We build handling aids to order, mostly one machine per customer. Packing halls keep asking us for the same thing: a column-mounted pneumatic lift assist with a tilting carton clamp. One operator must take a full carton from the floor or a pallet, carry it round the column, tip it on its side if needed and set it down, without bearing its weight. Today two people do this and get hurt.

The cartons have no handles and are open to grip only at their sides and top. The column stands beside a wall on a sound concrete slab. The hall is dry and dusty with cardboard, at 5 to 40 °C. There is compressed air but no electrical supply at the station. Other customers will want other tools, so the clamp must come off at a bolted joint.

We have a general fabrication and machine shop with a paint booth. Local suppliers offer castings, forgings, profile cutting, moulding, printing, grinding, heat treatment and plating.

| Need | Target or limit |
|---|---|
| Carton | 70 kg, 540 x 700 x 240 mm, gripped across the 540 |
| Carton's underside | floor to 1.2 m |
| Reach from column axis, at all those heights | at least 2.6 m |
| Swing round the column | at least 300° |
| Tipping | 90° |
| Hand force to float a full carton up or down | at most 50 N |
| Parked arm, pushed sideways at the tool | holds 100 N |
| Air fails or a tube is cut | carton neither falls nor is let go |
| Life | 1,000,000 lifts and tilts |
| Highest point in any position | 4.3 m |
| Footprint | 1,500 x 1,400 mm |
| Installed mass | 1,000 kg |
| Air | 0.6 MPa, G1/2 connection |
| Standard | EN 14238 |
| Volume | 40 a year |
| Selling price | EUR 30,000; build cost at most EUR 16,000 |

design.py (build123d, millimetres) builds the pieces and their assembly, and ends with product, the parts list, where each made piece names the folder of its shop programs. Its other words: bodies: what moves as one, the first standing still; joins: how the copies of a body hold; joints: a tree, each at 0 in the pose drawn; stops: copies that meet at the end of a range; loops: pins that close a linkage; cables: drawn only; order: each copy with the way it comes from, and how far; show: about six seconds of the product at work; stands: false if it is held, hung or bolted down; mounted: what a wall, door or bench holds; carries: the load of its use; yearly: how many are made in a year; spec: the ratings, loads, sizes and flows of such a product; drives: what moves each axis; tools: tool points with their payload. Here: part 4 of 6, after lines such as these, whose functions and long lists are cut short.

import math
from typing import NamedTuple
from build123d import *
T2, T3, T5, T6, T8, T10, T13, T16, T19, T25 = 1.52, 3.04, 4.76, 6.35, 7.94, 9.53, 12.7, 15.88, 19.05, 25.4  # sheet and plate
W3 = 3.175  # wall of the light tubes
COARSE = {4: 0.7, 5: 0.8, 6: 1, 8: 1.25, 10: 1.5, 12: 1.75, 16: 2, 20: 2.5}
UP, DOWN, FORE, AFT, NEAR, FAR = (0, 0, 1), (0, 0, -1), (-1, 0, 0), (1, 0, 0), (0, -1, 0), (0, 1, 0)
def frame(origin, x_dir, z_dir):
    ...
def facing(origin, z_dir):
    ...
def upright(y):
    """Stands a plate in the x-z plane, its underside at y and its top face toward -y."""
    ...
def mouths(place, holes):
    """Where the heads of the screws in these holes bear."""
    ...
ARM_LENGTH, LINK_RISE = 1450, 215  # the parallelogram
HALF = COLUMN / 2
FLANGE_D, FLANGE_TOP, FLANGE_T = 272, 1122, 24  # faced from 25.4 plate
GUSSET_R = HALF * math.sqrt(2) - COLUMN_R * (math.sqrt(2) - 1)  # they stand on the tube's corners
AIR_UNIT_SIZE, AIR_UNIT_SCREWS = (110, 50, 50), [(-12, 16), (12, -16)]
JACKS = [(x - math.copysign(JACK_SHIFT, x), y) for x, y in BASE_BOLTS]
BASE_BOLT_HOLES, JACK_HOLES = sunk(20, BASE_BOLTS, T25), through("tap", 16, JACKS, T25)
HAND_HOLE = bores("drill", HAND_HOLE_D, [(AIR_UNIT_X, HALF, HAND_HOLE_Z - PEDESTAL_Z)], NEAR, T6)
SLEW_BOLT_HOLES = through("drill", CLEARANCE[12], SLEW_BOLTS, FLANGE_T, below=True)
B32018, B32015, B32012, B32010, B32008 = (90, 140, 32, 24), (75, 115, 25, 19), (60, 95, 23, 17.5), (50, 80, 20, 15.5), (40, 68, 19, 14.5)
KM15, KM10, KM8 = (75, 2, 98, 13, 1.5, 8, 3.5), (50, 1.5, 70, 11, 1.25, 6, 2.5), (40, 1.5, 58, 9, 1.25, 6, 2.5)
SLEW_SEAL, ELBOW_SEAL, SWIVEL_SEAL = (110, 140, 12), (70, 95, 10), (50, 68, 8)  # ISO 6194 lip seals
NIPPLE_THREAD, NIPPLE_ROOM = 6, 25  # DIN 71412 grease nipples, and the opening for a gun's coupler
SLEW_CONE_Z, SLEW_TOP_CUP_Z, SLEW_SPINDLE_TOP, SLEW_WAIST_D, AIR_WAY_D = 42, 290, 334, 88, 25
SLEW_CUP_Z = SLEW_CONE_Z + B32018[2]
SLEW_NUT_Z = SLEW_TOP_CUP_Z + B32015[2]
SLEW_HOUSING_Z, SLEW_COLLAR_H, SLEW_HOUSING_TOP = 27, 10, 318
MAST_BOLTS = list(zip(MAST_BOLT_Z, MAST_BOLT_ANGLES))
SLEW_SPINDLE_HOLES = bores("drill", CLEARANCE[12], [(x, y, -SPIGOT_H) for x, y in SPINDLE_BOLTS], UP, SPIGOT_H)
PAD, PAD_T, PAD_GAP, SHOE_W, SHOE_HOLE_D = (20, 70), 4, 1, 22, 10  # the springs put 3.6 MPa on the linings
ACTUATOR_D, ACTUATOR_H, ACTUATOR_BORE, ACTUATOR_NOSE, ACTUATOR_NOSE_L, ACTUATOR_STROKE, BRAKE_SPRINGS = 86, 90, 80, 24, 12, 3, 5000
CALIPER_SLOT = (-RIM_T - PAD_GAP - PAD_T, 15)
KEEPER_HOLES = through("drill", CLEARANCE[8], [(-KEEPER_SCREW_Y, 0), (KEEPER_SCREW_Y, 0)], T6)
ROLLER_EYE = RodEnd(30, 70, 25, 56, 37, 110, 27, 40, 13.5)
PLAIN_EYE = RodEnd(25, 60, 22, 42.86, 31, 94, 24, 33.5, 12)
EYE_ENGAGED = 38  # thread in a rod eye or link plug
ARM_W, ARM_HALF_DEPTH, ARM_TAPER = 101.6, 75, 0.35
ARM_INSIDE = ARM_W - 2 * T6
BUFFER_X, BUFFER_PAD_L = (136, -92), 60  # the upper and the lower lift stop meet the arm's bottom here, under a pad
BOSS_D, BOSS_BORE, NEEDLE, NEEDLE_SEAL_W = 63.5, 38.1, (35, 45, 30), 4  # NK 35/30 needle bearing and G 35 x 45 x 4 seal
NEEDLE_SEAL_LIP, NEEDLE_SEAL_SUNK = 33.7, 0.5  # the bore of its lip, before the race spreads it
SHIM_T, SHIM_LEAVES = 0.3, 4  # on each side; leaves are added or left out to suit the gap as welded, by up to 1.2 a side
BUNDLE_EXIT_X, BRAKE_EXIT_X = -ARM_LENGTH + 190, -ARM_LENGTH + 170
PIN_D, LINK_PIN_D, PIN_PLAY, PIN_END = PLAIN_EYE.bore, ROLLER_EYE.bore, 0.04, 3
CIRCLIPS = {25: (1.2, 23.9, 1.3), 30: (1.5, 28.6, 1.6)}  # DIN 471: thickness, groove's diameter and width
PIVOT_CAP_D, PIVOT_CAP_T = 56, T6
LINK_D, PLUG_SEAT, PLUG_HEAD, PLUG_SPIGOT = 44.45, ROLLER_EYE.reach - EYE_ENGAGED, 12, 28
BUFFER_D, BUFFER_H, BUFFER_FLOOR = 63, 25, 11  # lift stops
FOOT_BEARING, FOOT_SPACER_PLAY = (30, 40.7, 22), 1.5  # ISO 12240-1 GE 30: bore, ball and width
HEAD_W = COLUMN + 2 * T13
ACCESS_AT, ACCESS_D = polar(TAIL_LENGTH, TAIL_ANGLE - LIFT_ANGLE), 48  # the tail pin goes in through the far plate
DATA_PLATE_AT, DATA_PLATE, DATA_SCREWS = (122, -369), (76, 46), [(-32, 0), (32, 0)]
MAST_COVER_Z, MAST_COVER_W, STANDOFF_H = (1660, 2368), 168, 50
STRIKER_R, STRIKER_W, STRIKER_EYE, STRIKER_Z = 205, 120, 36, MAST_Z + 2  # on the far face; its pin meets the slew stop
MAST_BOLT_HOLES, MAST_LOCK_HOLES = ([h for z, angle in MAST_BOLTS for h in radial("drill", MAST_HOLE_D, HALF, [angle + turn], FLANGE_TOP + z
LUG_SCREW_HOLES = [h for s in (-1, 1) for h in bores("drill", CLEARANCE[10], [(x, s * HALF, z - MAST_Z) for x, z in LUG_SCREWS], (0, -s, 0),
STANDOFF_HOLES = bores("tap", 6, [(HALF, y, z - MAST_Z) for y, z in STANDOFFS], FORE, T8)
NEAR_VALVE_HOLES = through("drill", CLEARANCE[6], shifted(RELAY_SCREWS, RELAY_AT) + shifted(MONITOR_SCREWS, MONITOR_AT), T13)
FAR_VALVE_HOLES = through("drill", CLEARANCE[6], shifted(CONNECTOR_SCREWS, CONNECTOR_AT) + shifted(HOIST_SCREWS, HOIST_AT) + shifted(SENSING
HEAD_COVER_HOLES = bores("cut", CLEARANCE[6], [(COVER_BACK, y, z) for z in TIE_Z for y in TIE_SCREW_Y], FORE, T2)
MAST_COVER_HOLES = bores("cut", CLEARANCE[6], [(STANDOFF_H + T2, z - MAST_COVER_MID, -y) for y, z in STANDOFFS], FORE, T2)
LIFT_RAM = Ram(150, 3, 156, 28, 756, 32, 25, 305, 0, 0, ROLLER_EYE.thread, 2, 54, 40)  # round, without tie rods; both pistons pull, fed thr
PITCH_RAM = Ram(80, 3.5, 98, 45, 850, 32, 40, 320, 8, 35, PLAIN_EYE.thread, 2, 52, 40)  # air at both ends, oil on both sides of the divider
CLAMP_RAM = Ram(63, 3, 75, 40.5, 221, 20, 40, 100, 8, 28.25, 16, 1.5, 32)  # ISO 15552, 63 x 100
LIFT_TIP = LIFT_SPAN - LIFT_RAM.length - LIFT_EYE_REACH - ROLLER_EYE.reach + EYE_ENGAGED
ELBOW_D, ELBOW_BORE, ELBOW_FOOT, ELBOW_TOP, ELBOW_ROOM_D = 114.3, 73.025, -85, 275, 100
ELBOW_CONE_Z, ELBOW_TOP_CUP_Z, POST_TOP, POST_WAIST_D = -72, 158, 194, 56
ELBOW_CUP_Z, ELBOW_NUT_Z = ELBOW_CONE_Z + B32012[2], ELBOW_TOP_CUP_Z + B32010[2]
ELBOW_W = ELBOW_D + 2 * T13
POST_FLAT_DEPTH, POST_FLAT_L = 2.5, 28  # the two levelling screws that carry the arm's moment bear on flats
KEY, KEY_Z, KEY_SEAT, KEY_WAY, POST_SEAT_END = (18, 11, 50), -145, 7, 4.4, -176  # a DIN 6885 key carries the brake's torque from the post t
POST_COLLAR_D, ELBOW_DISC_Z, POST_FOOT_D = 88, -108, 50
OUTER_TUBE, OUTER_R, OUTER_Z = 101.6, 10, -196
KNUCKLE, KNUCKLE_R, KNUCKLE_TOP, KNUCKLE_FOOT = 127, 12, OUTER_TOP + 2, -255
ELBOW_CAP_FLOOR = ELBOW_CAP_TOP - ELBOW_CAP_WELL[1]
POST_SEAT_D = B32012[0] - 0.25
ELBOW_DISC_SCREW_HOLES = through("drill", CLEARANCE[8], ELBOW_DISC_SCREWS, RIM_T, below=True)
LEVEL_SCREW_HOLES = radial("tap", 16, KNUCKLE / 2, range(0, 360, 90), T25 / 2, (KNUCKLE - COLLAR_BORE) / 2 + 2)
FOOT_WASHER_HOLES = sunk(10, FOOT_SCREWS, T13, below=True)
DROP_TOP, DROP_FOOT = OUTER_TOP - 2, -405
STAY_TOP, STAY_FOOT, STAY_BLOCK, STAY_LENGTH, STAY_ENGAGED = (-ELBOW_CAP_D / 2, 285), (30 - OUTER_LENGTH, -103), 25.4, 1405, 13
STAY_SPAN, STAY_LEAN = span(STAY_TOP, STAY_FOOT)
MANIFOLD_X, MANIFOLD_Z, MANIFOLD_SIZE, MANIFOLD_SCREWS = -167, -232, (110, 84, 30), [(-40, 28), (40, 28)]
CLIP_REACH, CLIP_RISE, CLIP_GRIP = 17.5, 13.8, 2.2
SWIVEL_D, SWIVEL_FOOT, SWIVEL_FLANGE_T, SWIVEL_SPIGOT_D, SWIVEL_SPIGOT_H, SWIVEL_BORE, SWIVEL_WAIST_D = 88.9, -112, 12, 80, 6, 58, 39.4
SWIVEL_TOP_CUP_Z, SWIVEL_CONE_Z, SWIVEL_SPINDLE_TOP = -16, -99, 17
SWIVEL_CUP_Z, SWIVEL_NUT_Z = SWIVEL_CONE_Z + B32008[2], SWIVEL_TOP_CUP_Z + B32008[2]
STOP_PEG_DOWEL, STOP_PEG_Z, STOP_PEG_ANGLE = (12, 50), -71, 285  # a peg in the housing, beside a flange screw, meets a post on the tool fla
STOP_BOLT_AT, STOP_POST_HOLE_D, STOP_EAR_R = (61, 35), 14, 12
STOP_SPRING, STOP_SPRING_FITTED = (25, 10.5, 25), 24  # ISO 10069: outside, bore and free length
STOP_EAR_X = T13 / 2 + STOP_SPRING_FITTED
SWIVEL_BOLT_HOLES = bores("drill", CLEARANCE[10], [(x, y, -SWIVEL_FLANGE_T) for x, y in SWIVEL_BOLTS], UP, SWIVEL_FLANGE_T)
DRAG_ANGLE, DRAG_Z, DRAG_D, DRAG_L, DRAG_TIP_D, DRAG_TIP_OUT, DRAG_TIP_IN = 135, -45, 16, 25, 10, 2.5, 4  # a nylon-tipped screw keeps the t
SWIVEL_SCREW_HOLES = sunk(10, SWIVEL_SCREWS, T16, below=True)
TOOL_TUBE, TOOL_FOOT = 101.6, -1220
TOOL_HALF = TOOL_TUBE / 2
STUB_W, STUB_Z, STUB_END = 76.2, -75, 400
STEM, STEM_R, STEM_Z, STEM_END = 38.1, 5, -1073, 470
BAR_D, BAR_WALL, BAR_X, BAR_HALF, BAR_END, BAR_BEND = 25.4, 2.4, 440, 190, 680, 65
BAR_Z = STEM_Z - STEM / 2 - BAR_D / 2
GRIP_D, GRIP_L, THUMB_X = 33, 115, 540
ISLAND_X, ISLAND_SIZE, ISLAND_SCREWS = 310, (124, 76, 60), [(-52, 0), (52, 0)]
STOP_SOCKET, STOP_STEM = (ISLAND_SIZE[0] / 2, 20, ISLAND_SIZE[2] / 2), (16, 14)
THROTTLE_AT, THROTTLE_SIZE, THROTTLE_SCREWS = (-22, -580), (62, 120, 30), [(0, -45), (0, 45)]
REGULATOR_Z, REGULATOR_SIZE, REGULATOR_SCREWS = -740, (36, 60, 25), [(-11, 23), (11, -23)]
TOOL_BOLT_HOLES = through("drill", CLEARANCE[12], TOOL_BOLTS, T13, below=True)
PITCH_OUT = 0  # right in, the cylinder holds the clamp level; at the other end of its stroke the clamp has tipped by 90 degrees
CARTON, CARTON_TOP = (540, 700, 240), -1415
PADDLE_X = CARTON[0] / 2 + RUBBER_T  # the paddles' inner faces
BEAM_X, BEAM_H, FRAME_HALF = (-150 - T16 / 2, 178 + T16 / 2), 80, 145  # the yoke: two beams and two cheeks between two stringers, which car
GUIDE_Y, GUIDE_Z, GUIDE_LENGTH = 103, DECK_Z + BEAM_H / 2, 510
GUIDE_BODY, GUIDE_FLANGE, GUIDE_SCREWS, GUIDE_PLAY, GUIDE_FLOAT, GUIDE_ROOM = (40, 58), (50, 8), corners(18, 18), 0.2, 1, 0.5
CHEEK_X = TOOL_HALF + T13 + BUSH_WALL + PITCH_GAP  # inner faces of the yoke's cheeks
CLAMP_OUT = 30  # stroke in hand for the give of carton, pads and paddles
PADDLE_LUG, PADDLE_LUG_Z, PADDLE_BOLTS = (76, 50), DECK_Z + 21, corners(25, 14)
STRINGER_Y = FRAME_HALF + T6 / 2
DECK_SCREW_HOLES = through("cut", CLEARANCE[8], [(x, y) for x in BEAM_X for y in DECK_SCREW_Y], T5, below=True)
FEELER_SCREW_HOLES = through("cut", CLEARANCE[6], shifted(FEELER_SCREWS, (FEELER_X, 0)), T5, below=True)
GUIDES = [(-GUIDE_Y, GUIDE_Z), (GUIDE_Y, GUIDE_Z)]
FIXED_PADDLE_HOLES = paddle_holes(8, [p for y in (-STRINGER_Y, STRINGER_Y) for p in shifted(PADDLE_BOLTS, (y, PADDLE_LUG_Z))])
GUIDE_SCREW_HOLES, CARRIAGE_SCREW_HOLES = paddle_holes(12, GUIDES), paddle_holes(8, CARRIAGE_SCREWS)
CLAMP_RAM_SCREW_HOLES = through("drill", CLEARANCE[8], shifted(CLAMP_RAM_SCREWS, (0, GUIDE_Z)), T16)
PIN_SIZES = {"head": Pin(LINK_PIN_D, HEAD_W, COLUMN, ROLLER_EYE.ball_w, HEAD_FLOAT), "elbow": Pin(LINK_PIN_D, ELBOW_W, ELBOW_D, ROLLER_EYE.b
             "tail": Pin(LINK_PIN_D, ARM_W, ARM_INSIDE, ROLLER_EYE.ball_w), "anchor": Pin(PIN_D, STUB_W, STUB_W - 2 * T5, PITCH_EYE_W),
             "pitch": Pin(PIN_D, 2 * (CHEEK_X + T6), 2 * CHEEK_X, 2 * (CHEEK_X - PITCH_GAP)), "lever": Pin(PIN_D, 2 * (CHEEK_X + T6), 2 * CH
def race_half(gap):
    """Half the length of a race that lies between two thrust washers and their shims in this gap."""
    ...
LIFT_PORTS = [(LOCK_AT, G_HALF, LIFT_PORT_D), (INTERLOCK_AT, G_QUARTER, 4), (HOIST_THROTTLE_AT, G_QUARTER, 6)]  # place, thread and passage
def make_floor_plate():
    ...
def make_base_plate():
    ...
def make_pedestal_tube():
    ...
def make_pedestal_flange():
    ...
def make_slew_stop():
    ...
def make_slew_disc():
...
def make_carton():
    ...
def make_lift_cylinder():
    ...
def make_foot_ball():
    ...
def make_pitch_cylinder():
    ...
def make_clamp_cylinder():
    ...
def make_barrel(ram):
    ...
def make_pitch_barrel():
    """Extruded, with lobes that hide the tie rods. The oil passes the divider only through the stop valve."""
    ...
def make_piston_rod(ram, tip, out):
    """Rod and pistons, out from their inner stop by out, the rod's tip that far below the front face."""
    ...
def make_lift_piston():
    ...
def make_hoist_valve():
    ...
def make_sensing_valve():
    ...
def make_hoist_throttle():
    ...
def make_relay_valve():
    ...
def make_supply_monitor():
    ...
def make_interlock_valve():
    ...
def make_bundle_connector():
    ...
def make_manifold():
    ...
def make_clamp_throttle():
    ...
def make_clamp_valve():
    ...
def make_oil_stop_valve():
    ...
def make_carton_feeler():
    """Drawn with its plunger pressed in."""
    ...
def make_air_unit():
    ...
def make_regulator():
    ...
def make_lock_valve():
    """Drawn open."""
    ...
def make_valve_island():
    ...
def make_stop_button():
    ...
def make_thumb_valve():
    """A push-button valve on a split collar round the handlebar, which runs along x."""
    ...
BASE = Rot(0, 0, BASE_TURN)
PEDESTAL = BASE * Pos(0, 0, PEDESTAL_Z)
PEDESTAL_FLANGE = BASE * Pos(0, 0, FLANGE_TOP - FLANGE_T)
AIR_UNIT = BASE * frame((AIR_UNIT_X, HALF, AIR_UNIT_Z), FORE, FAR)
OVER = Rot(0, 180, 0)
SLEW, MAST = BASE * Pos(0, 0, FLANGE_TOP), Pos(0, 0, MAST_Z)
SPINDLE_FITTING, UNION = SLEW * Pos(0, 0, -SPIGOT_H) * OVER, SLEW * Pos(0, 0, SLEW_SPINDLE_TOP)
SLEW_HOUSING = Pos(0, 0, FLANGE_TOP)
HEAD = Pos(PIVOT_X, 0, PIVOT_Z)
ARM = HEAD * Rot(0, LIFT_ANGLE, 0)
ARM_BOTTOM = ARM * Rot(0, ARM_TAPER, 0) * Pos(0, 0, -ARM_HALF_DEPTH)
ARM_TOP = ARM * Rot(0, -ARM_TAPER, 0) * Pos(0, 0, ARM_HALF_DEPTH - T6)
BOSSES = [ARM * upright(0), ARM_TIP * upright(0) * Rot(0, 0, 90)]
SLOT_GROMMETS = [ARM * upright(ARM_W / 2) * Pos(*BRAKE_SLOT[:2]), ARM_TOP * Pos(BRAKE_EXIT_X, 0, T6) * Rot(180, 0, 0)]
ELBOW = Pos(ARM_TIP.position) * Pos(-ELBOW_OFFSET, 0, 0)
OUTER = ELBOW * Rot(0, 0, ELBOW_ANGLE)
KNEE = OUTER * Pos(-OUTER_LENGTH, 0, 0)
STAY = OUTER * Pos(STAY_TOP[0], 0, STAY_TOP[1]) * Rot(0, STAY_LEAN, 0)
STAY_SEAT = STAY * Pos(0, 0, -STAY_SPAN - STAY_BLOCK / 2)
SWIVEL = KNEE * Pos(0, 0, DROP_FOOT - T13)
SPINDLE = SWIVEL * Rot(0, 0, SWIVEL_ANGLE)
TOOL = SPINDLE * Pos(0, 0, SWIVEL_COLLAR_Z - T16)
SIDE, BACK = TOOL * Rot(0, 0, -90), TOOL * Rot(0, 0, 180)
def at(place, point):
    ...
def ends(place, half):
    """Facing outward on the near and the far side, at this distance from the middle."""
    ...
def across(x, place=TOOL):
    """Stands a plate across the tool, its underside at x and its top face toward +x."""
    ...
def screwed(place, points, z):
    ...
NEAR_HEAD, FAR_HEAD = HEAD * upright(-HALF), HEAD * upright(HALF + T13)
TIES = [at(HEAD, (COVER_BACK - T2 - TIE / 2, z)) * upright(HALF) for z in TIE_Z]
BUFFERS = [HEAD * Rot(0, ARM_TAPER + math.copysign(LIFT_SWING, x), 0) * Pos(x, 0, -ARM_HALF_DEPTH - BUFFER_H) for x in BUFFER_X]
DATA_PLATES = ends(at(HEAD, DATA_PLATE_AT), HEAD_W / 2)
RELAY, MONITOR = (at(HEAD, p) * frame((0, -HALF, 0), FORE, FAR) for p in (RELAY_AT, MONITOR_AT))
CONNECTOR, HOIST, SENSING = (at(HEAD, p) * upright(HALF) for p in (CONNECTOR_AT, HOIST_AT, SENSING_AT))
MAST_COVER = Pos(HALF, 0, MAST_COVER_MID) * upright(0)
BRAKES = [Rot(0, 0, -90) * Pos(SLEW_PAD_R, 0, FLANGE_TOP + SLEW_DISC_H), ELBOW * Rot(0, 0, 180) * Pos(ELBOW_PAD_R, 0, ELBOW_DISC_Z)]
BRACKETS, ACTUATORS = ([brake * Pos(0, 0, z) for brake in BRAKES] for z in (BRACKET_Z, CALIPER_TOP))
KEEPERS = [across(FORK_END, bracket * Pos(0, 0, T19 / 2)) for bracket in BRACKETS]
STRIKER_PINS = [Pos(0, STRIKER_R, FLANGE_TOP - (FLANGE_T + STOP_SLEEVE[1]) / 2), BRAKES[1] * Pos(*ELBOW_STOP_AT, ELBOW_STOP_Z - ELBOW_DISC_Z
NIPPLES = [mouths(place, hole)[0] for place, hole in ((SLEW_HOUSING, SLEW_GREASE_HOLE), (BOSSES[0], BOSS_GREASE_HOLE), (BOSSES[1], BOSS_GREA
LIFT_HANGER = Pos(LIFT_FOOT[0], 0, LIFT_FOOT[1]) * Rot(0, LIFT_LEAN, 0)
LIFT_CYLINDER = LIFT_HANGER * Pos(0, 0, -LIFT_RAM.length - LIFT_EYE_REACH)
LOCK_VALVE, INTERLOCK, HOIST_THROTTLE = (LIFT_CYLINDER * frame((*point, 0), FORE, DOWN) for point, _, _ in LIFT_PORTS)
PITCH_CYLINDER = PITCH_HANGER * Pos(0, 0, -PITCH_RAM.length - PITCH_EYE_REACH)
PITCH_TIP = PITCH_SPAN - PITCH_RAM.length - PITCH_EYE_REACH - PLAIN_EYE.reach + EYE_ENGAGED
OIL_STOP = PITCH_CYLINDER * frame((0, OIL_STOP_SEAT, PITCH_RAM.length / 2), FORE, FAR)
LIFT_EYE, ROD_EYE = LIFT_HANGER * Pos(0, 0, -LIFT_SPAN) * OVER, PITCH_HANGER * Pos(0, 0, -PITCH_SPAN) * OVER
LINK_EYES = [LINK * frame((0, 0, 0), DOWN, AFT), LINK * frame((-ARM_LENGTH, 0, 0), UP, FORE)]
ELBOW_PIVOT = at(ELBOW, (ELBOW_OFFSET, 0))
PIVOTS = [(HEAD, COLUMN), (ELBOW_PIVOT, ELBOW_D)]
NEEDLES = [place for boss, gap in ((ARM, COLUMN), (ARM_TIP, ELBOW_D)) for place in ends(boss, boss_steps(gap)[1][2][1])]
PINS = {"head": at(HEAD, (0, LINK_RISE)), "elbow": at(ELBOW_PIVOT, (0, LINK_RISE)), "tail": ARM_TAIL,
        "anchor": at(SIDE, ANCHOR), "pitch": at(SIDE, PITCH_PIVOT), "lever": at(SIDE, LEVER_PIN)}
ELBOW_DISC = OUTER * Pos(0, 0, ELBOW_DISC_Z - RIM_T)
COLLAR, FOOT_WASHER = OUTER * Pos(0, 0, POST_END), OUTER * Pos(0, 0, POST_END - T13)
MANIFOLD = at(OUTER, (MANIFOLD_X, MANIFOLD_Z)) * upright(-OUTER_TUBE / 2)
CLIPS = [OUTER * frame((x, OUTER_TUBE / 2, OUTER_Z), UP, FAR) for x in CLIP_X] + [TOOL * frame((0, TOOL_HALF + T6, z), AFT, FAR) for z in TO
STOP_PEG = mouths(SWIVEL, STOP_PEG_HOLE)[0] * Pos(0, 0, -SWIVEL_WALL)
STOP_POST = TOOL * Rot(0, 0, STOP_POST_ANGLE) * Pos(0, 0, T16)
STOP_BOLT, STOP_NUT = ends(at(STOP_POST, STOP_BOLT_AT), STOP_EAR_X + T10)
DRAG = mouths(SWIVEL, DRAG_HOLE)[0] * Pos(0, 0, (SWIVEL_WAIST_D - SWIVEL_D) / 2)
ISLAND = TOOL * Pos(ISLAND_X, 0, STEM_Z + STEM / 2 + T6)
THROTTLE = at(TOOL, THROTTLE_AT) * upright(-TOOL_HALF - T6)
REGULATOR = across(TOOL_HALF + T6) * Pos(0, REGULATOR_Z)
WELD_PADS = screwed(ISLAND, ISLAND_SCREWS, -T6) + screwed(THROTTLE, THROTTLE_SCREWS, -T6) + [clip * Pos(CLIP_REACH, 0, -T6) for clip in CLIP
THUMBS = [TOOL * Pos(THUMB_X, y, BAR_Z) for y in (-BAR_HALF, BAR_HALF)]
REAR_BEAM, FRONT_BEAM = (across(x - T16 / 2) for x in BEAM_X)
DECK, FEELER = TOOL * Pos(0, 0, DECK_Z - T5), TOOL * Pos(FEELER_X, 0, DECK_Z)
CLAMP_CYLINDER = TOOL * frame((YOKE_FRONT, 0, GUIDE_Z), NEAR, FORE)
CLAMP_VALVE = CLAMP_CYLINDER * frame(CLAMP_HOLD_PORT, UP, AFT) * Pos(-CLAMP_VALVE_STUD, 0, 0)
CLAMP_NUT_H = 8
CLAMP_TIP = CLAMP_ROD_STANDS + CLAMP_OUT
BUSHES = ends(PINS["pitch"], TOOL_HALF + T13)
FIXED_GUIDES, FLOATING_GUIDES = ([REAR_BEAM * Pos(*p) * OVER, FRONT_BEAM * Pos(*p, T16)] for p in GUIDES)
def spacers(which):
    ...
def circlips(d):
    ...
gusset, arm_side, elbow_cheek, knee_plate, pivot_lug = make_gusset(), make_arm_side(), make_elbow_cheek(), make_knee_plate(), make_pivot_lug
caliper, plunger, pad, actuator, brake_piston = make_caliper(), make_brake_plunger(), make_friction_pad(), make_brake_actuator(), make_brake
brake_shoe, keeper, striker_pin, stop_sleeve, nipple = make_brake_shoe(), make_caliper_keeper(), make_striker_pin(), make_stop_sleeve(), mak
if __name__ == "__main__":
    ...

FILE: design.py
    mast_ring, cylinder_lug, cylinder_spacer, nose_plate, shim = make_mast_ring(), make_cylinder_lug(), make_cylinder_spacer(), make_nose_plate(), make_pivot_shim()
    link_plug, pivot_cap, thrust_washer, needle_bearing, needle_seal = make_link_plug(), make_pivot_cap(), make_thrust_washer(), make_needle_bearing(), make_lip_seal((NEEDLE_SEAL_LIP, NEEDLE[1], NEEDLE_SEAL_W))
    head_tie, data_plate, paddle_pad, standoff, stop_ear, stop_spring = make_head_tie(), make_data_plate(), make_paddle_pad(), make_standoff(), make_stop_ear(), make_stop_spring()
    fixed_guide, floating_guide = make_guide_bearing(0), make_guide_bearing(GUIDE_FLOAT)
    link_eye, race, eye_nut = make_rod_end(ROLLER_EYE, False), make_rod_end_race(ROLLER_EYE), make_nut(ROLLER_EYE.thread, ROLLER_EYE.nut_h)
    hose_clip, grip, thumb_valve, guide_rod, buffer, bush = make_hose_clip(), make_grip(), make_thumb_valve(), make_guide_rod(), make_buffer(), make_bush()
    buffer_pad, slot_grommet, weld_pad, yoke_cheek, stringer, paddle_lug = make_buffer_pad(), make_slot_grommet(), make_weld_pad(), make_yoke_cheek(), make_stringer(), make_paddle_lug()
    spacer, circlip = {which: make_spacer(which) for which in PIN_SIZES}, {d: make_circlip(d) for d in CIRCLIPS}
    socket = {size: make_socket_screw(*size) for size in [(5, 20), (5, 30), (5, 35), (5, 60), (5, 65), (6, 16), (6, 25), (8, 20), (8, 25), (8, 30), (10, 25), (10, 100), (12, 25), (12, 30), (12, 35), (12, 45), (16, 90)]}
    button = {size: make_button_screw(*size) for size in [(4, 8), (5, 8), (6, 10), (8, 16), (8, 20), (10, 30)]}
    flush = {size: make_sunk_screw(*size) for size in [(10, 35), (20, 50)]}
    hexagon = {size: make_hex_bolt(*size) for size in [(16, 30), (16, 40)]}
    grub = {size: make_set_screw(*size) for size in [(16, 25), (16, 40)]}

    assembly = Compound(children=[
        BASE * make_floor_plate(),  # Floor plate-1
        BASE * Pos(0, 0, T25) * make_base_plate(),  # Base plate-1
        *[place * flush[20, 50] for place in mouths(BASE * Pos(0, 0, T25), BASE_BOLT_HOLES)],  # Base bolt
        *[place * grub[16, 25] for place in screwed(BASE, JACKS, T25 + 25)],  # Levelling jack
        PEDESTAL * make_pedestal_tube(),  # Pedestal tube-1
        *[PEDESTAL * Rot(0, 0, angle) * Pos(GUSSET_R, 0, 0) * upright(T10 / 2) * gusset for angle in range(45, 360, 90)],  # Gusset
        PEDESTAL_FLANGE * make_pedestal_flange(),  # Pedestal flange-1
        PEDESTAL_FLANGE * Pos(0, 0, (FLANGE_T - T19) / 2) * make_slew_stop(),  # Slew stop-1
        AIR_UNIT * make_air_unit(),  # Air unit-1
        *[place * socket[5, 60] for place in screwed(AIR_UNIT, AIR_UNIT_SCREWS, AIR_UNIT_SIZE[2])],  # Air unit screw
        mouths(PEDESTAL, HAND_HOLE)[0] * make_hand_hole_grommet(),  # Hand hole grommet-1

        SLEW * make_slew_disc(),  # Slew disc-1
        SLEW * make_slew_spindle(),  # Slew spindle-1
        SLEW * make_spindle_ring(),  # Spindle ring-1
        *[place * socket[12, 35] for place in mouths(SLEW, SLEW_SPINDLE_HOLES)],  # Spindle bolt
        *[place * socket[12, 45] for place in mouths(PEDESTAL_FLANGE, SLEW_BOLT_HOLES)],  # Slew bolt
        SLEW * Pos(0, 0, SLEW_CUP_Z) * OVER * make_bearing_cone(B32018),  # Lower slew cone-1
        SLEW * Pos(0, 0, SLEW_TOP_CUP_Z) * make_bearing_cone(B32015),  # Upper slew cone-1
        SLEW * Pos(0, 0, SLEW_NUT_Z) * make_tab_washer(KM15),  # Slew tab washer-1
        SLEW * Pos(0, 0, SLEW_NUT_Z + KM15[4]) * make_slotted_nut(KM15),  # Slew nut-1
        SPINDLE_FITTING * make_spindle_fitting(),  # Spindle fitting-1
        UNION * make_union_stem(),  # Union stem-1
        UNION * make_union_body(),  # Union body-1
        SLEW_HOUSING * make_slew_housing(),  # Slew housing-1
        SLEW_HOUSING * Pos(0, 0, SLEW_CUP_Z) * OVER * make_bearing_cup(B32018),  # Lower slew cup-1
        SLEW_HOUSING * Pos(0, 0, SLEW_TOP_CUP_Z) * make_bearing_cup(B32015),  # Upper slew cup-1
        SLEW_HOUSING * Pos(0, 0, SLEW_HOUSING_Z) * make_lip_seal(SLEW_SEAL),  # Slew seal-1
        *[place * nipple for place in NIPPLES],  # Grease nipple

        MAST * make_mast_tube(),  # Mast tube-1
        *[SLEW_HOUSING * Pos(0, 0, z - T25 / 2) * Rot(0, 0, angle) * mast_ring for z, angle in MAST_BOLTS],  # Mast ring
        *[place * hexagon[16, 40] for place in mouths(MAST, MAST_BOLT_HOLES)],  # Mast bolt
        *[place * hexagon[16, 30] for place in mouths(MAST, MAST_LOCK_HOLES)],  # Mast lock bolt
        Pos(0, 0, STRIKER_Z) * make_striker(),  # Striker-1
        *[place * striker_pin for place in STRIKER_PINS],  # Striker pin
        *[place * stop_sleeve for place in STRIKER_PINS],  # Stop sleeve
        BRACKETS[0] * make_slew_brake_bracket(),  # Slew brake bracket-1
        NEAR_HEAD * make_near_head_plate(),  # Near head plate-1
        FAR_HEAD * make_far_head_plate(),  # Far head plate-1
        ends(at(HEAD, ACCESS_AT), HEAD_W / 2)[1] * make_access_plug(),  # Access plug-1
        *[place * Pos(0, 0, -T25) * nose_plate for place in BUFFERS],  # Nose plate
        *[place * head_tie for place in TIES],  # Head tie
        *[place * buffer for place in BUFFERS],  # Lift buffer
        *[place * Pos(0, 0, BUFFER_FLOOR) * socket[10, 25] for place in BUFFERS],  # Buffer screw
        HEAD * make_head_cover(),  # Head cover-1
        *[place * button[6, 10] for place in mouths(HEAD, HEAD_COVER_HOLES)],  # Head cover screw
        *[place * data_plate for place in DATA_PLATES],  # Data plate
        *[place * button[4, 8] for plate_place in DATA_PLATES for place in screwed(plate_place, DATA_SCREWS, T2)],  # Data plate screw
        *[place * standoff for place in mouths(MAST, STANDOFF_HOLES)],  # Standoff
        MAST_COVER * make_mast_cover(),  # Mast cover-1
        *[place * button[6, 10] for place in mouths(MAST_COVER, MAST_COVER_HOLES)],  # Mast cover screw
        RELAY * make_relay_valve(),  # Relay valve-1
        MONITOR * make_supply_monitor(),  # Supply monitor-1
        CONNECTOR * make_bundle_connector(),  # Bundle connector-1
        HOIST * make_hoist_valve(),  # Hoist valve-1
        SENSING * make_sensing_valve(),  # Sensing valve-1
        *[place * socket[6, 25] for place in mouths(NEAR_HEAD, NEAR_VALVE_HOLES) + mouths(FAR_HEAD, FAR_VALVE_HOLES)],  # Head valve screw

        *[place * caliper for place in BRAKES],  # Caliper
        *[place * keeper for place in KEEPERS],  # Caliper keeper
        *[place * socket[8, 20] for keeper_place in KEEPERS for place in mouths(keeper_place, KEEPER_HOLES)],  # Keeper screw
        *[place * plunger for place in BRAKES],  # Brake plunger
        *[place * Pos(0, 0, PAD_T) * brake_shoe for place in BRAKES],  # Brake shoe
        *[place * Pos(0, 0, CALIPER_SLOT[0]) * pad for place in BRAKES],  # Fixed pad
        *[place * pad for place in BRAKES],  # Moving pad
        *[place * actuator for place in ACTUATORS],  # Brake cylinder
        *[place * brake_piston for place in ACTUATORS],  # Brake piston

        *[ARM * upright(y) * arm_side for y in (-ARM_INSIDE / 2, ARM_W / 2)],  # Arm side
        ARM_TOP * make_arm_top(),  # Arm top-1
        ARM_BOTTOM * make_arm_bottom(),  # Arm bottom-1
        ARM_BOTTOM * Pos(BUNDLE_EXIT_X, 0, 0) * make_grommet(),  # Grommet-1
        *[place * slot_grommet for place in SLOT_GROMMETS],  # Slot grommet
        *[ARM_BOTTOM * Pos(x, 0, T6) * buffer_pad for x in BUFFER_X],  # Buffer pad
        BOSSES[0] * make_root_boss(),  # Root boss-1
        BOSSES[1] * make_tip_boss(),  # Tip boss-1
        *[place * needle_bearing for place in NEEDLES],  # Needle bearing
        *[place * Pos(0, 0, NEEDLE[2]) * needle_seal for place in NEEDLES],  # Needle seal
        HEAD * upright(0) * make_root_race(),  # Root race-1
        ELBOW_PIVOT * upright(0) * make_tip_race(),  # Tip race-1
        HEAD * upright(0) * make_root_pin(),  # Root pin-1
        ELBOW_PIVOT * upright(0) * make_tip_pin(),  # Tip pin-1
        *[place * thrust_washer for pivot, gap in PIVOTS for place in ends(pivot, race_half(gap))],  # Thrust washer
        *[place * shim for pivot, gap in PIVOTS for k in range(SHIM_LEAVES) for place in ends(pivot, race_half(gap) + T2 + k * SHIM_T)],  # Pivot shim
        *[place * pivot_cap for pivot, gap in PIVOTS for place in ends(pivot, gap / 2 + T13)],  # Pivot cap
        *[place * hexagon[16, 30] for pivot, gap in PIVOTS for place in ends(pivot, gap / 2 + T13 + PIVOT_CAP_T)],  # Pivot bolt
        LINK_EYES[1] * Pos(0, 0, PLUG_SEAT + PLUG_HEAD - ARM_LENGTH) * make_link_tube(),  # Link tube-1
        *[place * Pos(0, 0, -PLUG_SEAT - PLUG_HEAD - PLUG_SPIGOT) * link_plug for place in LINK_EYES],  # Link plug
        *[place * link_eye for place in LINK_EYES],  # Link eye
        *[place * upright(0) * race for place in LINK_EYES],  # Link ball
        *[place * Pos(0, 0, -PLUG_SEAT) * eye_nut for place in LINK_EYES],  # Link nut
        PINS["head"] * upright(0) * make_pin("head"),  # Head link pin-1
        PINS["elbow"] * upright(0) * make_pin("elbow"),  # Elbow link pin-1
        PINS["tail"] * upright(0) * make_pin("tail"),  # Tail pin-1
        PINS["anchor"] * upright(0) * make_pin("anchor"),  # Anchor pin-1
        PINS["pitch"] * upright(0) * make_pin("pitch"),  # Pitch pin-1
        PINS["lever"] * upright(0) * make_pin("lever"),  # Lever pin-1
        *[place * circlip[LINK_PIN_D] for place in circlips(LINK_PIN_D)],  # Link circlip
        *[place * circlip[PIN_D] for place in circlips(PIN_D)],  # Circlip
        *[place * spacer["head"] for place in spacers("head")],  # Head spacer
        *[place * spacer["elbow"] for place in spacers("elbow")],  # Elbow spacer
        *[place * spacer["tail"] for place in spacers("tail")],  # Tail spacer
        *[place * spacer["anchor"] for place in spacers("anchor")],  # Anchor spacer
        *[place * spacer["pitch"] for place in spacers("pitch")],  # Pitch spacer
        *[place * spacer["lever"] for place in spacers("lever")],  # Lever spacer
        *[place * bush for place in BUSHES],  # Bush

        *[upright(y) * cylinder_lug for y in (T8 + T25 - HALF, HALF - T8)],  # Cylinder lug
        *[place * button[10, 30] for place in mouths(MAST, LUG_SCREW_HOLES)],  # Lug screw
        LIFT_HANGER * upright(0) * make_cylinder_pin(),  # Cylinder pin-1
        *[place * cylinder_spacer for place in ends(LIFT_HANGER, (FOOT_BEARING[2] + FOOT_SPACER_PLAY) / 2)],  # Cylinder spacer
        LIFT_CYLINDER * make_lift_cylinder(),  # Lift cylinder-1
        LIFT_HANGER * make_foot_ball(),  # Foot ball-1
        LIFT_CYLINDER * make_lift_piston(),  # Lift piston-1
        LOCK_VALVE * make_lock_valve(),  # Lock valve-1
        INTERLOCK * make_interlock_valve(),  # Interlock valve-1
        HOIST_THROTTLE * make_hoist_throttle(),  # Hoist throttle-1
        LIFT_EYE * make_rod_end(ROLLER_EYE, True),  # Lift eye-1
        LIFT_EYE * upright(0) * race,  # Lift ball-1
        LIFT_EYE * Pos(0, 0, -ROLLER_EYE.reach - ROLLER_EYE.nut_h) * eye_nut,  # Lift rod nut-1

        ELBOW * make_elbow_housing(),  # Elbow housing-1
        *[ELBOW * upright(y) * elbow_cheek for y in (-ELBOW_D / 2, ELBOW_W / 2)],  # Elbow cheek
        BRACKETS[1] * make_elbow_brake_bracket(),  # Elbow brake bracket-1
        ELBOW * Pos(0, 0, ELBOW_CUP_Z) * OVER * make_bearing_cup(B32012),  # Lower elbow cup-1
        ELBOW * Pos(0, 0, ELBOW_TOP_CUP_Z) * make_bearing_cup(B32010),  # Upper elbow cup-1
        ELBOW * Pos(0, 0, ELBOW_FOOT) * make_lip_seal(ELBOW_SEAL),  # Elbow seal-1
        OUTER * make_elbow_post(),  # Elbow post-1
        OUTER * frame((0, KEY_SEAT - POST_SEAT_D / 2, KEY_Z), UP, NEAR) * make_key(),  # Key-1
        OUTER * Pos(0, 0, ELBOW_CUP_Z) * OVER * make_bearing_cone(B32012),  # Lower elbow cone-1
        OUTER * Pos(0, 0, ELBOW_TOP_CUP_Z) * make_bearing_cone(B32010),  # Upper elbow cone-1
        OUTER * Pos(0, 0, ELBOW_NUT_Z) * make_tab_washer(KM10),  # Elbow tab washer-1
        OUTER * Pos(0, 0, ELBOW_NUT_Z + KM10[4]) * make_slotted_nut(KM10),  # Elbow nut-1

        OUTER * make_elbow_cap(),  # Elbow cap-1
        OUTER * Pos(0, 0, ELBOW_CAP_FLOOR) * socket[16, 90],  # Elbow cap screw-1
        ELBOW_DISC * make_elbow_disc(),  # Elbow disc-1
        *[place * button[8, 16] for place in mouths(ELBOW_DISC, ELBOW_DISC_SCREW_HOLES)],  # Elbow disc screw

        OUTER * Pos(0, 0, KNUCKLE_FOOT) * make_knuckle_tube(),  # Knuckle tube-1
        OUTER * Pos(0, 0, KNUCKLE_TOP) * make_knuckle_lid(),  # Knuckle lid-1
        OUTER * Rot(0, 0, -90) * make_neck(),  # Neck-1
        COLLAR * make_levelling_collar(),  # Levelling collar-1
        *[place * Pos(0, 0, 40 - (KNUCKLE - POST_FOOT_D) / 2 - flat) * grub[16, 40] for place, flat in zip(mouths(COLLAR, LEVEL_SCREW_HOLES), 2 * (POST_FLAT_DEPTH, 0))],  # Levelling screw
        FOOT_WASHER * make_foot_washer(),  # Foot washer-1
        *[place * flush[10, 35] for place in mouths(FOOT_WASHER, FOOT_WASHER_HOLES)],  # Foot screw
        OUTER * frame((-KNUCKLE / 2, 0, OUTER_Z), UP, FORE) * make_outer_tube(),  # Outer tube-1
        *[KNEE * upright(y) * knee_plate for y in (-OUTER_TUBE / 2, OUTER_TUBE / 2 + T6)],  # Knee plate
        STAY_SEAT * frame((0, OUTER_TUBE / 2, STAY_BLOCK / 2), AFT, NEAR) * make_stay_block(),  # Stay block-1
        STAY * Pos(0, 0, STAY_ENGAGED) * make_stay_rod(),  # Stay rod-1
        STAY_SEAT * OVER * make_nut(10, 8.4),  # Stay nut-1
        STAY_SEAT * Pos(0, 0, -8.4) * OVER * make_nut(10, 5),  # Stay lock nut-1
        STAY * Pos(0, 0, -STAY_SPAN / 2) * make_stay_tag(),  # Stay tag-1
        KNEE * Pos(0, 0, DROP_FOOT) * make_drop_tube(),  # Drop tube-1
        KNEE * Pos(0, 0, DROP_TOP) * make_tube_plug(OUTER_TUBE, T5, OUTER_R),  # Drop plug-1
        SWIVEL * make_drop_flange(),  # Drop flange-1
        MANIFOLD * make_manifold(),  # Manifold-1
        *[place * socket[5, 35] for place in screwed(MANIFOLD, MANIFOLD_SCREWS, MANIFOLD_SIZE[2])],  # Manifold screw
        *[place * hose_clip for place in CLIPS],  # Hose clip
        *[place * Pos(CLIP_REACH, 0, CLIP_GRIP) * button[5, 8] for place in CLIPS],  # Hose clip screw

        SWIVEL * make_swivel_housing(),  # Swivel housing-1
        *[place * socket[10, 25] for place in mouths(SWIVEL, SWIVEL_BOLT_HOLES)],  # Swivel bolt
        STOP_PEG * make_dowel(*STOP_PEG_DOWEL),  # Stop peg-1
        DRAG * make_drag_screw(),  # Drag screw-1
        DRAG * make_drag_tip(),  # Drag tip-1
        SWIVEL * Pos(0, 0, SWIVEL_CUP_Z) * OVER * make_bearing_cup(B32008),  # Swivel cup-1
        SWIVEL * Pos(0, 0, SWIVEL_TOP_CUP_Z) * make_bearing_cup(B32008),  # Swivel cup-2
        SWIVEL * Pos(0, 0, SWIVEL_FOOT) * make_lip_seal(SWIVEL_SEAL),  # Swivel seal-1
        SPINDLE * make_swivel_spindle(),  # Swivel spindle-1
        SPINDLE * Pos(0, 0, SWIVEL_CUP_Z) * OVER * make_bearing_cone(B32008),  # Swivel cone-1
        SPINDLE * Pos(0, 0, SWIVEL_TOP_CUP_Z) * make_bearing_cone(B32008),  # Swivel cone-2
        SPINDLE * Pos(0, 0, SWIVEL_NUT_Z) * make_tab_washer(KM8),  # Swivel tab washer-1
        SPINDLE * Pos(0, 0, SWIVEL_NUT_Z + KM8[4]) * make_slotted_nut(KM8),  # Swivel nut-1
        TOOL * make_tool_flange(),  # Tool flange-1
        *[place * flush[10, 35] for place in mouths(TOOL, SWIVEL_SCREW_HOLES)],  # Tool flange screw
        STOP_POST * upright(T13 / 2) * make_stop_post(),  # Stop post-1
        *[STOP_POST * upright(y) * stop_ear for y in (-STOP_EAR_X, STOP_EAR_X + T10)],  # Stop ear
        *[place * stop_spring for place in ends(at(STOP_POST, STOP_BOLT_AT), STOP_EAR_X - STOP_SPRING_FITTED / 2)],  # Stop spring
        STOP_BOLT * socket[10, 100],  # Stop bolt-1
        STOP_NUT * make_lock_nut(),  # Stop nut-1

        TOOL * Pos(0, 0, -T13) * make_column_plate(),  # Column plate-1
        *[place * socket[12, 25] for place in mouths(TOOL * Pos(0, 0, -T13), TOOL_BOLT_HOLES)],  # Tool bolt
        TOOL * Pos(0, 0, TOOL_FOOT) * make_tool_column(),  # Tool column-1
        across(TOOL_HALF, SIDE) * Pos(0, STUB_Z) * make_anchor_stub(),  # Anchor stub-1
        across(STUB_END, SIDE) * Pos(0, STUB_Z) * make_stub_cap(),  # Stub cap-1
        *[SIDE * upright(y) * pivot_lug for y in (-TOOL_HALF, TOOL_HALF + T13)],  # Pivot lug
        across(TOOL_HALF + T13) * Pos(0, STEM_Z) * make_handle_stem(),  # Handle stem-1
        *[place * weld_pad for place in WELD_PADS],  # Weld pad
        across(STEM_END) * Pos(0, STEM_Z) * make_tube_plug(STEM, W3, STEM_R),  # Stem plug-1
        TOOL * Pos(BAR_X, 0, BAR_Z) * make_handlebar(),  # Handlebar-1
        *[across(BAR_END - GRIP_L) * Pos(y, BAR_Z) * grip for y in (-BAR_HALF, BAR_HALF)],  # Grip
        *[place * thumb_valve for place in THUMBS],  # Thumb valve
        ISLAND * make_valve_island(),  # Valve island-1
        ISLAND * facing(STOP_SOCKET, AFT) * make_stop_button(),  # Stop button-1
        *[place * socket[5, 65] for place in screwed(ISLAND, ISLAND_SCREWS, ISLAND_SIZE[2])],  # Island screw
        THROTTLE * make_clamp_throttle(),  # Clamp throttle-1
        *[place * socket[5, 35] for place in screwed(THROTTLE, THROTTLE_SCREWS, THROTTLE_SIZE[2])],  # Throttle screw
        REGULATOR * Pos(0, 0, -T6) * make_valve_plate(),  # Valve plate-1
        REGULATOR * make_regulator(),  # Balance regulator-1
        *[place * socket[5, 30] for place in screwed(REGULATOR, REGULATOR_SCREWS, REGULATOR_SIZE[2])],  # Regulator screw
        PITCH_CYLINDER * make_pitch_cylinder(),  # Pitch cylinder-1
        PITCH_CYLINDER * make_pitch_barrel(),  # Pitch barrel-1
        PITCH_CYLINDER * make_piston_rod(PITCH_RAM, PITCH_TIP, PITCH_OUT),  # Pitch piston-1
        OIL_STOP * make_oil_stop_valve(),  # Oil stop valve-1
        ROD_EYE * make_rod_end(PLAIN_EYE, True),  # Rod eye-1
        ROD_EYE * make_rod_end_ball(PLAIN_EYE),  # Rod ball-1
        ROD_EYE * Pos(0, 0, -PLAIN_EYE.reach - PLAIN_EYE.nut_h) * make_nut(PLAIN_EYE.thread, PLAIN_EYE.nut_h),  # Rod nut-1

        *[SIDE * upright(y) * yoke_cheek for y in (-CHEEK_X, CHEEK_X + T6)],  # Yoke cheek
        *[TOOL * upright(y) * stringer for y in (-FRAME_HALF, FRAME_HALF + T6)],  # Stringer
        REAR_BEAM * make_rear_beam(),  # Rear beam-1
        FRONT_BEAM * make_front_beam(),  # Front beam-1
        *[across(-PADDLE_X) * Pos(y, PADDLE_LUG_Z) * paddle_lug for y in (-STRINGER_Y, STRINGER_Y)],  # Paddle lug
        DECK * make_deck(),  # Deck-1
        *[place * button[8, 20] for place in mouths(DECK, DECK_SCREW_HOLES)],  # Deck screw
        FEELER * make_carton_feeler(),  # Carton feeler-1
        *[place * socket[6, 16] for place in mouths(DECK, FEELER_SCREW_HOLES)],  # Feeler screw
        BACK * make_fixed_paddle(),  # Fixed paddle-1
        *[place * button[8, 20] for place in mouths(BACK, FIXED_PADDLE_HOLES)],  # Paddle bolt
        *[across(-PADDLE_X, place) * paddle_pad for place in (TOOL, BACK)],  # Paddle pad
        CLAMP_CYLINDER * make_clamp_cylinder(),  # Clamp cylinder-1
        CLAMP_CYLINDER * make_barrel(CLAMP_RAM),  # Clamp barrel-1
        CLAMP_CYLINDER * make_piston_rod(CLAMP_RAM, CLAMP_TIP, CLAMP_OUT),  # Clamp piston-1
        CLAMP_VALVE * make_clamp_valve(),  # Clamp valve-1
        *[place * socket[8, 30] for place in mouths(FRONT_BEAM, CLAMP_RAM_SCREW_HOLES)],  # Clamp cylinder screw
        across(PADDLE_X - T19 - CLAMP_NUT_H) * Pos(0, GUIDE_Z) * make_nut(CLAMP_RAM.thread, CLAMP_NUT_H),  # Clamp rod nut-1
        across(PADDLE_X - T19) * make_carriage(),  # Carriage-1
        *[place * guide_rod for place in screwed(across(PADDLE_X), GUIDES, 0)],  # Guide rod
        *[place * fixed_guide for place in FIXED_GUIDES],  # Guide bearing
        *[place * floating_guide for place in FLOATING_GUIDES],  # Floating guide bearing
        *[place * socket[5, 20] for guide in FIXED_GUIDES + FLOATING_GUIDES for place in screwed(guide, GUIDE_SCREWS, GUIDE_FLANGE[1])],  # Guide bearing screw
        TOOL * make_moving_paddle(),  # Moving paddle-1
        *[place * socket[12, 30] for place in mouths(TOOL, GUIDE_SCREW_HOLES)],  # Guide screw
        *[place * socket[8, 25] for place in mouths(TOOL, CARRIAGE_SCREW_HOLES)],  # Carriage screw
        TOOL * Pos(0, 0, CARTON_TOP - CARTON[2] / 2) * make_carton(),  # Carton-1
    ])


# ================================================================ the product
YELLOW, DARK, BLACK, BRIGHT = "#f0bf35 paint", "#56524f paint", "blackened steel", "zinc steel"
MILD, STRUCTURAL, ALLOY, CASE = "mild steel S235", "structural steel S355", "alloy steel 42CrMo4", "case-hardening steel 16MnCr5"
AIR = 0.6  # MPa
BRAKED = (1, "slew"), (2, "elbow")


def one(name, *numbers):
    return [f"{name}-{k}" for k in numbers or (1,)]


def each(name, count):
    return one(name, *range(1, count + 1))


def firsts(names):
    return [f"{name}-1" for name in names.split(", ")]


def made(names, material, finish):
    return {name: {"folder": name.lower().replace(" ", "_"), "material": material, "finish": finish} for name in names.split(", ")}


def standard(names, size, finish=BRIGHT):
    return {name: {"bought": size, "finish": finish} for name in names.split(", ")}


def bought(sold_as, material, finish, grams, *threads):
    return {"bought": sold_as, "material": material, "finish": finish, "grams": grams, **({"threads": list(threads)} if threads else {})}


def thread(male, d, pitch, start, end):
    return {"male": male, "d": d, "pitch": pitch, "from": list(start), "to": list(end)}


def axial(male, d, pitch, start, end, x=0, y=0):
    return thread(male, d, pitch, (x, y, start), (x, y, end))


def sockets(d, points, depth):
    return [axial(False, d, COARSE[d], 0, depth, x, y) for x, y in points]


def taper_bearing(cone, cup, number, size, cone_grams, cup_grams):
    sold_as = f"taper roller bearing {number}, {size[0]} x {size[1]} x {size[2]}"
    return {cone: bought(sold_as, "bearing steel 100Cr6", "steel", cone_grams), cup: bought(sold_as, "bearing steel 100Cr6", "steel", cup_grams)}


def spindle_set(axis, number, nut, seal, nut_grams, washer_grams, seal_grams):
    return {f"{axis} nut": bought(f"slotted lock nut KM {number}, M{nut[0]} x {nut[1]}", "steel C45", "steel", nut_grams, axial(False, nut[0], nut[1], 0, nut[3])),
            f"{axis} tab washer": bought(f"tab washer MB {number}", "steel DC01", "steel", washer_grams),
            f"{axis} seal": bought(f"rotary shaft seal {seal[0]} x {seal[1]} x {seal[2]}, type A, nbr", "rubber NBR", "black rubber", seal_grams)}


def piston(sold_as, ram, tip, grams):
    return bought(sold_as, "steel C45", "chrome", grams, axial(True, ram.thread, ram.pitch, -tip, ram.thread_length - tip))


def air_cylinder(name, sold_as, ram, tip, barrel_finish, grams, *threads):
    return {f"{name} cylinder": bought(sold_as, "aluminium 6061-T6", "#2b2b2e paint", grams[0], *threads),
            f"{name} barrel": bought(sold_as, "aluminium 6063-T6", barrel_finish, grams[1]), f"{name} piston": piston(sold_as, ram, tip, grams[2])}


def valve(sold_as, grams, *threads, finish="aluminium"):
    return bought(sold_as, "aluminium 6061-T6", finish, grams, *threads)


def rod_end(eye, ball, sold_as, size, male, grams):
    end = -size.d / 2 - 7 if male else EYE_ENGAGED + 4 - size.reach
    return {eye: bought(sold_as, "steel C45", BRIGHT, grams[0], axial(male, size.thread, 2, -size.reach, end)), ball: bought(sold_as, "bearing steel 100Cr6", "steel", grams[1])}


def in_face(size, point, along, depth):
    return thread(False, *size, point, Vector(point) + Vector(along) * depth)


DRAG_SCREW = "set screw with nylon tip and locking patch M16 x 25, socket 8"
BRAKE_CYLINDER = f"spring-applied, air-released brake cylinder, {BRAKE_SPRINGS} N, three pistons of 80, stroke 3, free at 0.45 MPa, nose M24 x 1.5"
LIFT_CYLINDER_UNIT = f"low-friction round-body tandem air cylinder, bore {LIFT_RAM.bore}, stroke {LIFT_RAM.stroke}, single acting on the pull, rear eye with spherical bearing GE 30, 1 MPa"
PITCH_CYLINDER_UNIT = f"air-over-oil tandem cylinder with a spring-closed, air-opened oil stop valve, bore {PITCH_RAM.bore}, stroke {PITCH_RAM.stroke}, cushioned ends, rear eye 25, 1 MPa"
GUIDE_UNIT = "self-aligning plain linear bearing with a polymer liner, 25 x 40 x 58, square flange 50"
ROTARY_UNION = "ball-bearing rotary union for air, G3/4 to 16 mm tube, 1 MPa"

PIECES = {
    **made("Floor plate", MILD, "#2f3034 paint"),
    **made("Base plate, Gusset, Pedestal flange, Head tie, Head cover, Mast cover, Levelling collar, Drop flange", MILD, YELLOW),
    **made("Slew stop, Mast ring, Striker, Striker pin, Slew brake bracket, Cylinder lug, Nose plate, Buffer pad, Elbow brake bracket, Knuckle lid, Stay block, Stop post, Stop ear", STRUCTURAL, YELLOW),
    **made("Pedestal tube, Mast tube, Near head plate, Far head plate, Arm side, Arm top, Arm bottom, Root boss, Tip boss, Link tube, Link plug, Elbow housing, Elbow cheek, "
           "Knuckle tube, Neck, Outer tube, Knee plate, Drop tube, Slew housing, Swivel housing, Tool flange, Foot washer", STRUCTURAL, YELLOW),
    **made("Column plate, Tool column, Anchor stub, Stub cap, Pivot lug, Handle stem, Handlebar, Weld pad, Valve plate, Yoke cheek, Stringer, Paddle lug, Rear beam, Front beam", STRUCTURAL, DARK),
    **made("Pivot cap, Elbow cap, Spindle ring", STRUCTURAL, BLACK),
    **made("Slew disc", STRUCTURAL, BLACK),  # phosphated and left dry
    **made("Elbow disc", STRUCTURAL, YELLOW),  # the track of the pads is masked and stays bare
    **made("Caliper, Caliper keeper, Brake shoe", STRUCTURAL, BRIGHT),
    **made("Slew spindle, Elbow post, Swivel spindle, Brake plunger, Root pin, Tip pin, Head link pin, Elbow link pin, Tail pin, Cylinder pin, Anchor pin, Pitch pin, Lever pin", ALLOY, BLACK),
    **made("Root race, Tip race", CASE, "steel"),
    **made("Head spacer, Elbow spacer, Tail spacer, Anchor spacer, Pitch spacer, Lever spacer, Cylinder spacer", MILD, BLACK),
    **made("Pivot shim", "spring steel", BLACK),
    **made("Thrust washer", "phosphor bronze", "bronze"),
    **made("Data plate", "aluminium 5052-H32", "aluminium"),
    **made("Deck, Fixed paddle, Moving paddle", "aluminium 5052-H32", DARK),
    **made("Carriage", "aluminium 6061-T6", DARK),
    **made("Paddle pad", "rubber", "black rubber"),
    **standard("Guide bearing screw", "ISO4762 M5x20"),
    **standard("Regulator screw", "ISO4762 M5x30"),
    **standard("Throttle screw, Manifold screw", "ISO4762 M5x35"),
    **standard("Air unit screw", "ISO4762 M5x60"),
    **standard("Island screw", "ISO4762 M5x65"),
    **standard("Feeler screw", "ISO4762 M6x16"),
    **standard("Head valve screw", "ISO4762 M6x25", BLACK),
    **standard("Keeper screw", "ISO4762 M8x20", BLACK),
    **standard("Carriage screw", "ISO4762 M8x25"),
    **standard("Clamp cylinder screw", "ISO4762 M8x30"),
    **standard("Buffer screw", "ISO4762 M10x25"),
    **standard("Swivel bolt", "ISO4762 M10x25", BLACK),
    **standard("Stop bolt", "ISO4762 M10x100", BLACK),
    **standard("Stop nut", "ISO7040 M10"),
    **standard("Tool bolt", "ISO4762 M12x25", BLACK),
    **standard("Guide screw", "ISO4762 M12x30"),
    **standard("Spindle bolt", "ISO4762 M12x35", BLACK),
    **standard("Slew bolt", "ISO4762 M12x45", BLACK),
    **standard("Elbow cap screw", "ISO4762 M16x90", BLACK),
    **standard("Data plate screw", "ISO7380 M4x8"),
    **standard("Hose clip screw", "ISO7380 M5x8"),
    **standard("Head cover screw, Mast cover screw", "ISO7380 M6x10"),
    **standard("Elbow disc screw", "ISO7380 M8x16", BLACK),
    **standard("Deck screw, Paddle bolt", "ISO7380 M8x20"),
    **standard("Lug screw", "ISO7380 M10x30", YELLOW),
    **standard("Tool flange screw, Foot screw", "ISO10642 M10x35", BLACK),
    **standard("Pivot bolt", "ISO4017 M16x30"),
    **standard("Mast lock bolt", "ISO4017 M16x30", BLACK),
    **standard("Mast bolt", "ISO4017 M16x40", BLACK),
    **standard("Levelling jack", "ISO4026 M16x25", YELLOW),
    **standard("Levelling screw", "ISO4026 M16x40", BLACK),
    **standard("Rod nut", "ISO4035 M24x2"),
    **standard("Clamp rod nut", "ISO4035 M16x1.5"),
    **standard("Stay rod", f"ROD M10x{STAY_LENGTH}", BLACK),
    **standard("Stay nut", "ISO4032 M10"),
    **standard("Stay lock nut", "ISO4035 M10"),
    **{name: bought("thin hexagon nut ISO 8675 M27 x 2", "steel C45", BRIGHT, 90, axial(False, ROLLER_EYE.thread, 2, 0, ROLLER_EYE.nut_h)) for name in ("Link nut", "Lift rod nut")},
    "Stop peg": bought("hardened dowel pin ISO 8734 12 m6 x 50", "bearing steel 100Cr6", "steel", 44),
    "Key": bought("parallel key DIN 6885 A 18 x 11 x 50", "steel C45", "steel", 72),
    "Grease nipple": bought("grease nipple DIN 71412 A M6", "free-cutting steel 11SMnPb30", BRIGHT, 3.1, axial(True, NIPPLE_THREAD, 1, 0, -5.5)),
    "Base bolt": bought("countersunk socket screw M20 x 50, class 10.9", "bolt steel 23MnB4", YELLOW, 150, axial(True, 20, 2.5, -10.2, -50)),
    "Drag screw": bought(DRAG_SCREW, "bolt steel 23MnB4", BLACK, 28, axial(True, DRAG_D, COARSE[DRAG_D], DRAG_TIP_OUT, DRAG_L)),
    "Drag tip": bought(DRAG_SCREW, "PA6", "white plastic", 0.6),
    "Standoff": bought("hexagon standoff M6 x 50, male-female", "free-cutting steel 11SMnPb30", BRIGHT, 32, axial(True, 6, 1, 0, -8), axial(False, 6, 1, STANDOFF_H, STANDOFF_H - 14)),
    **{name: {**bought("shaft circlip DIN 471 {} x {}, groove {} x {}".format(size, *CIRCLIPS[size]), "spring steel", BLACK, grams), "flexible": True}
       for name, size, grams in (("Circlip", PIN_D, 1.9), ("Link circlip", LINK_PIN_D, 3.3))},
    **taper_bearing("Lower slew cone", "Lower slew cup", 32018, B32018, 1100, 600),
    **taper_bearing("Upper slew cone", "Upper slew cup", 32015, B32015, 570, 300),
    **taper_bearing("Lower elbow cone", "Lower elbow cup", 32012, B32012, 380, 200),
    **taper_bearing("Upper elbow cone", "Upper elbow cup", 32010, B32010, 240, 125),
    **taper_bearing("Swivel cone", "Swivel cup", 32008, B32008, 170, 95),
    **spindle_set("Slew", 15, KM15, SLEW_SEAL, 310, 36, 80),
    **spindle_set("Elbow", 10, KM10, ELBOW_SEAL, 150, 16, 40),
    **spindle_set("Swivel", 8, KM8, SWIVEL_SEAL, 90, 12, 18),
    "Needle bearing": bought("needle roller bearing NK 35/30, 35 x 45 x 30", "bearing steel 100Cr6", "steel", 110),
    "Needle seal": bought("sealing ring G 35 x 45 x 4, nbr", "rubber NBR", "black rubber", 2.5),
    "Bush": bought("flanged self-lubricating polymer bush ISO 3547, 25 x 28 x 11.5, flange 35", "PA6-GF30", "#3a3c42 plastic", 2.5),
    **rod_end("Link eye", "Link ball", "heavy-duty rod end on sealed barrel rollers, male M27 x 2, bore 30, 32 kN", ROLLER_EYE, True, (640, 250)),
    **rod_end("Lift eye", "Lift ball", "heavy-duty rod end on sealed barrel rollers, female M27 x 2, bore 30, 32 kN", ROLLER_EYE, False, (890, 250)),
    **rod_end("Rod eye", "Rod ball", "female rod end M24 x 2, PTFE-lined, bore 25, 68 kN", PLAIN_EYE, False, (581, 169)),
    "Guide rod": bought(f"hardened linear shaft 25 x {GUIDE_LENGTH}, one end tapped M12", "hardened shaft steel", "chrome", 1940, axial(False, 12, 1.75, 0, -26)),
    "Guide bearing": bought(GUIDE_UNIT, "aluminium 6061-T6", "aluminium", 140),
    "Floating guide bearing": bought(f"{GUIDE_UNIT}, floating {GUIDE_FLOAT} mm each way", "aluminium 6061-T6", "aluminium", 135),
    "Lift buffer": bought("urethane buffer 63 x 25, 95 Shore A, counterbored for M10", "TPU", "black rubber", 85),
    "Stop spring": bought("urethane spring ISO 10069, 25 x 10.5 x 25, 90 Shore A", "TPU", "black rubber", 12),
    "Stop sleeve": bought("urethane sleeve 37 x 70 x 25, 90 Shore A", "TPU", "black rubber", 83),
    **{name: bought("moulded friction lining 70 x 20 x 4", "bakelite", "#4a3f38 plastic", 10) for name in ("Fixed pad", "Moving pad")},
    "Lift cylinder": valve(LIFT_CYLINDER_UNIT, 7800, *[in_face(size, (*point, 0), UP, 13) for point, size, _ in LIFT_PORTS]),
    "Lift piston": piston(LIFT_CYLINDER_UNIT, LIFT_RAM, LIFT_TIP, 7200),
    "Foot ball": bought(LIFT_CYLINDER_UNIT, "bearing steel 100Cr6", "steel", 80),
    **air_cylinder("Pitch", PITCH_CYLINDER_UNIT, PITCH_RAM, PITCH_TIP, "#a9adb3 paint", (4500, 3700, 6300)),
    "Oil stop valve": valve(PITCH_CYLINDER_UNIT, 100, finish="#2b2b2e paint"),
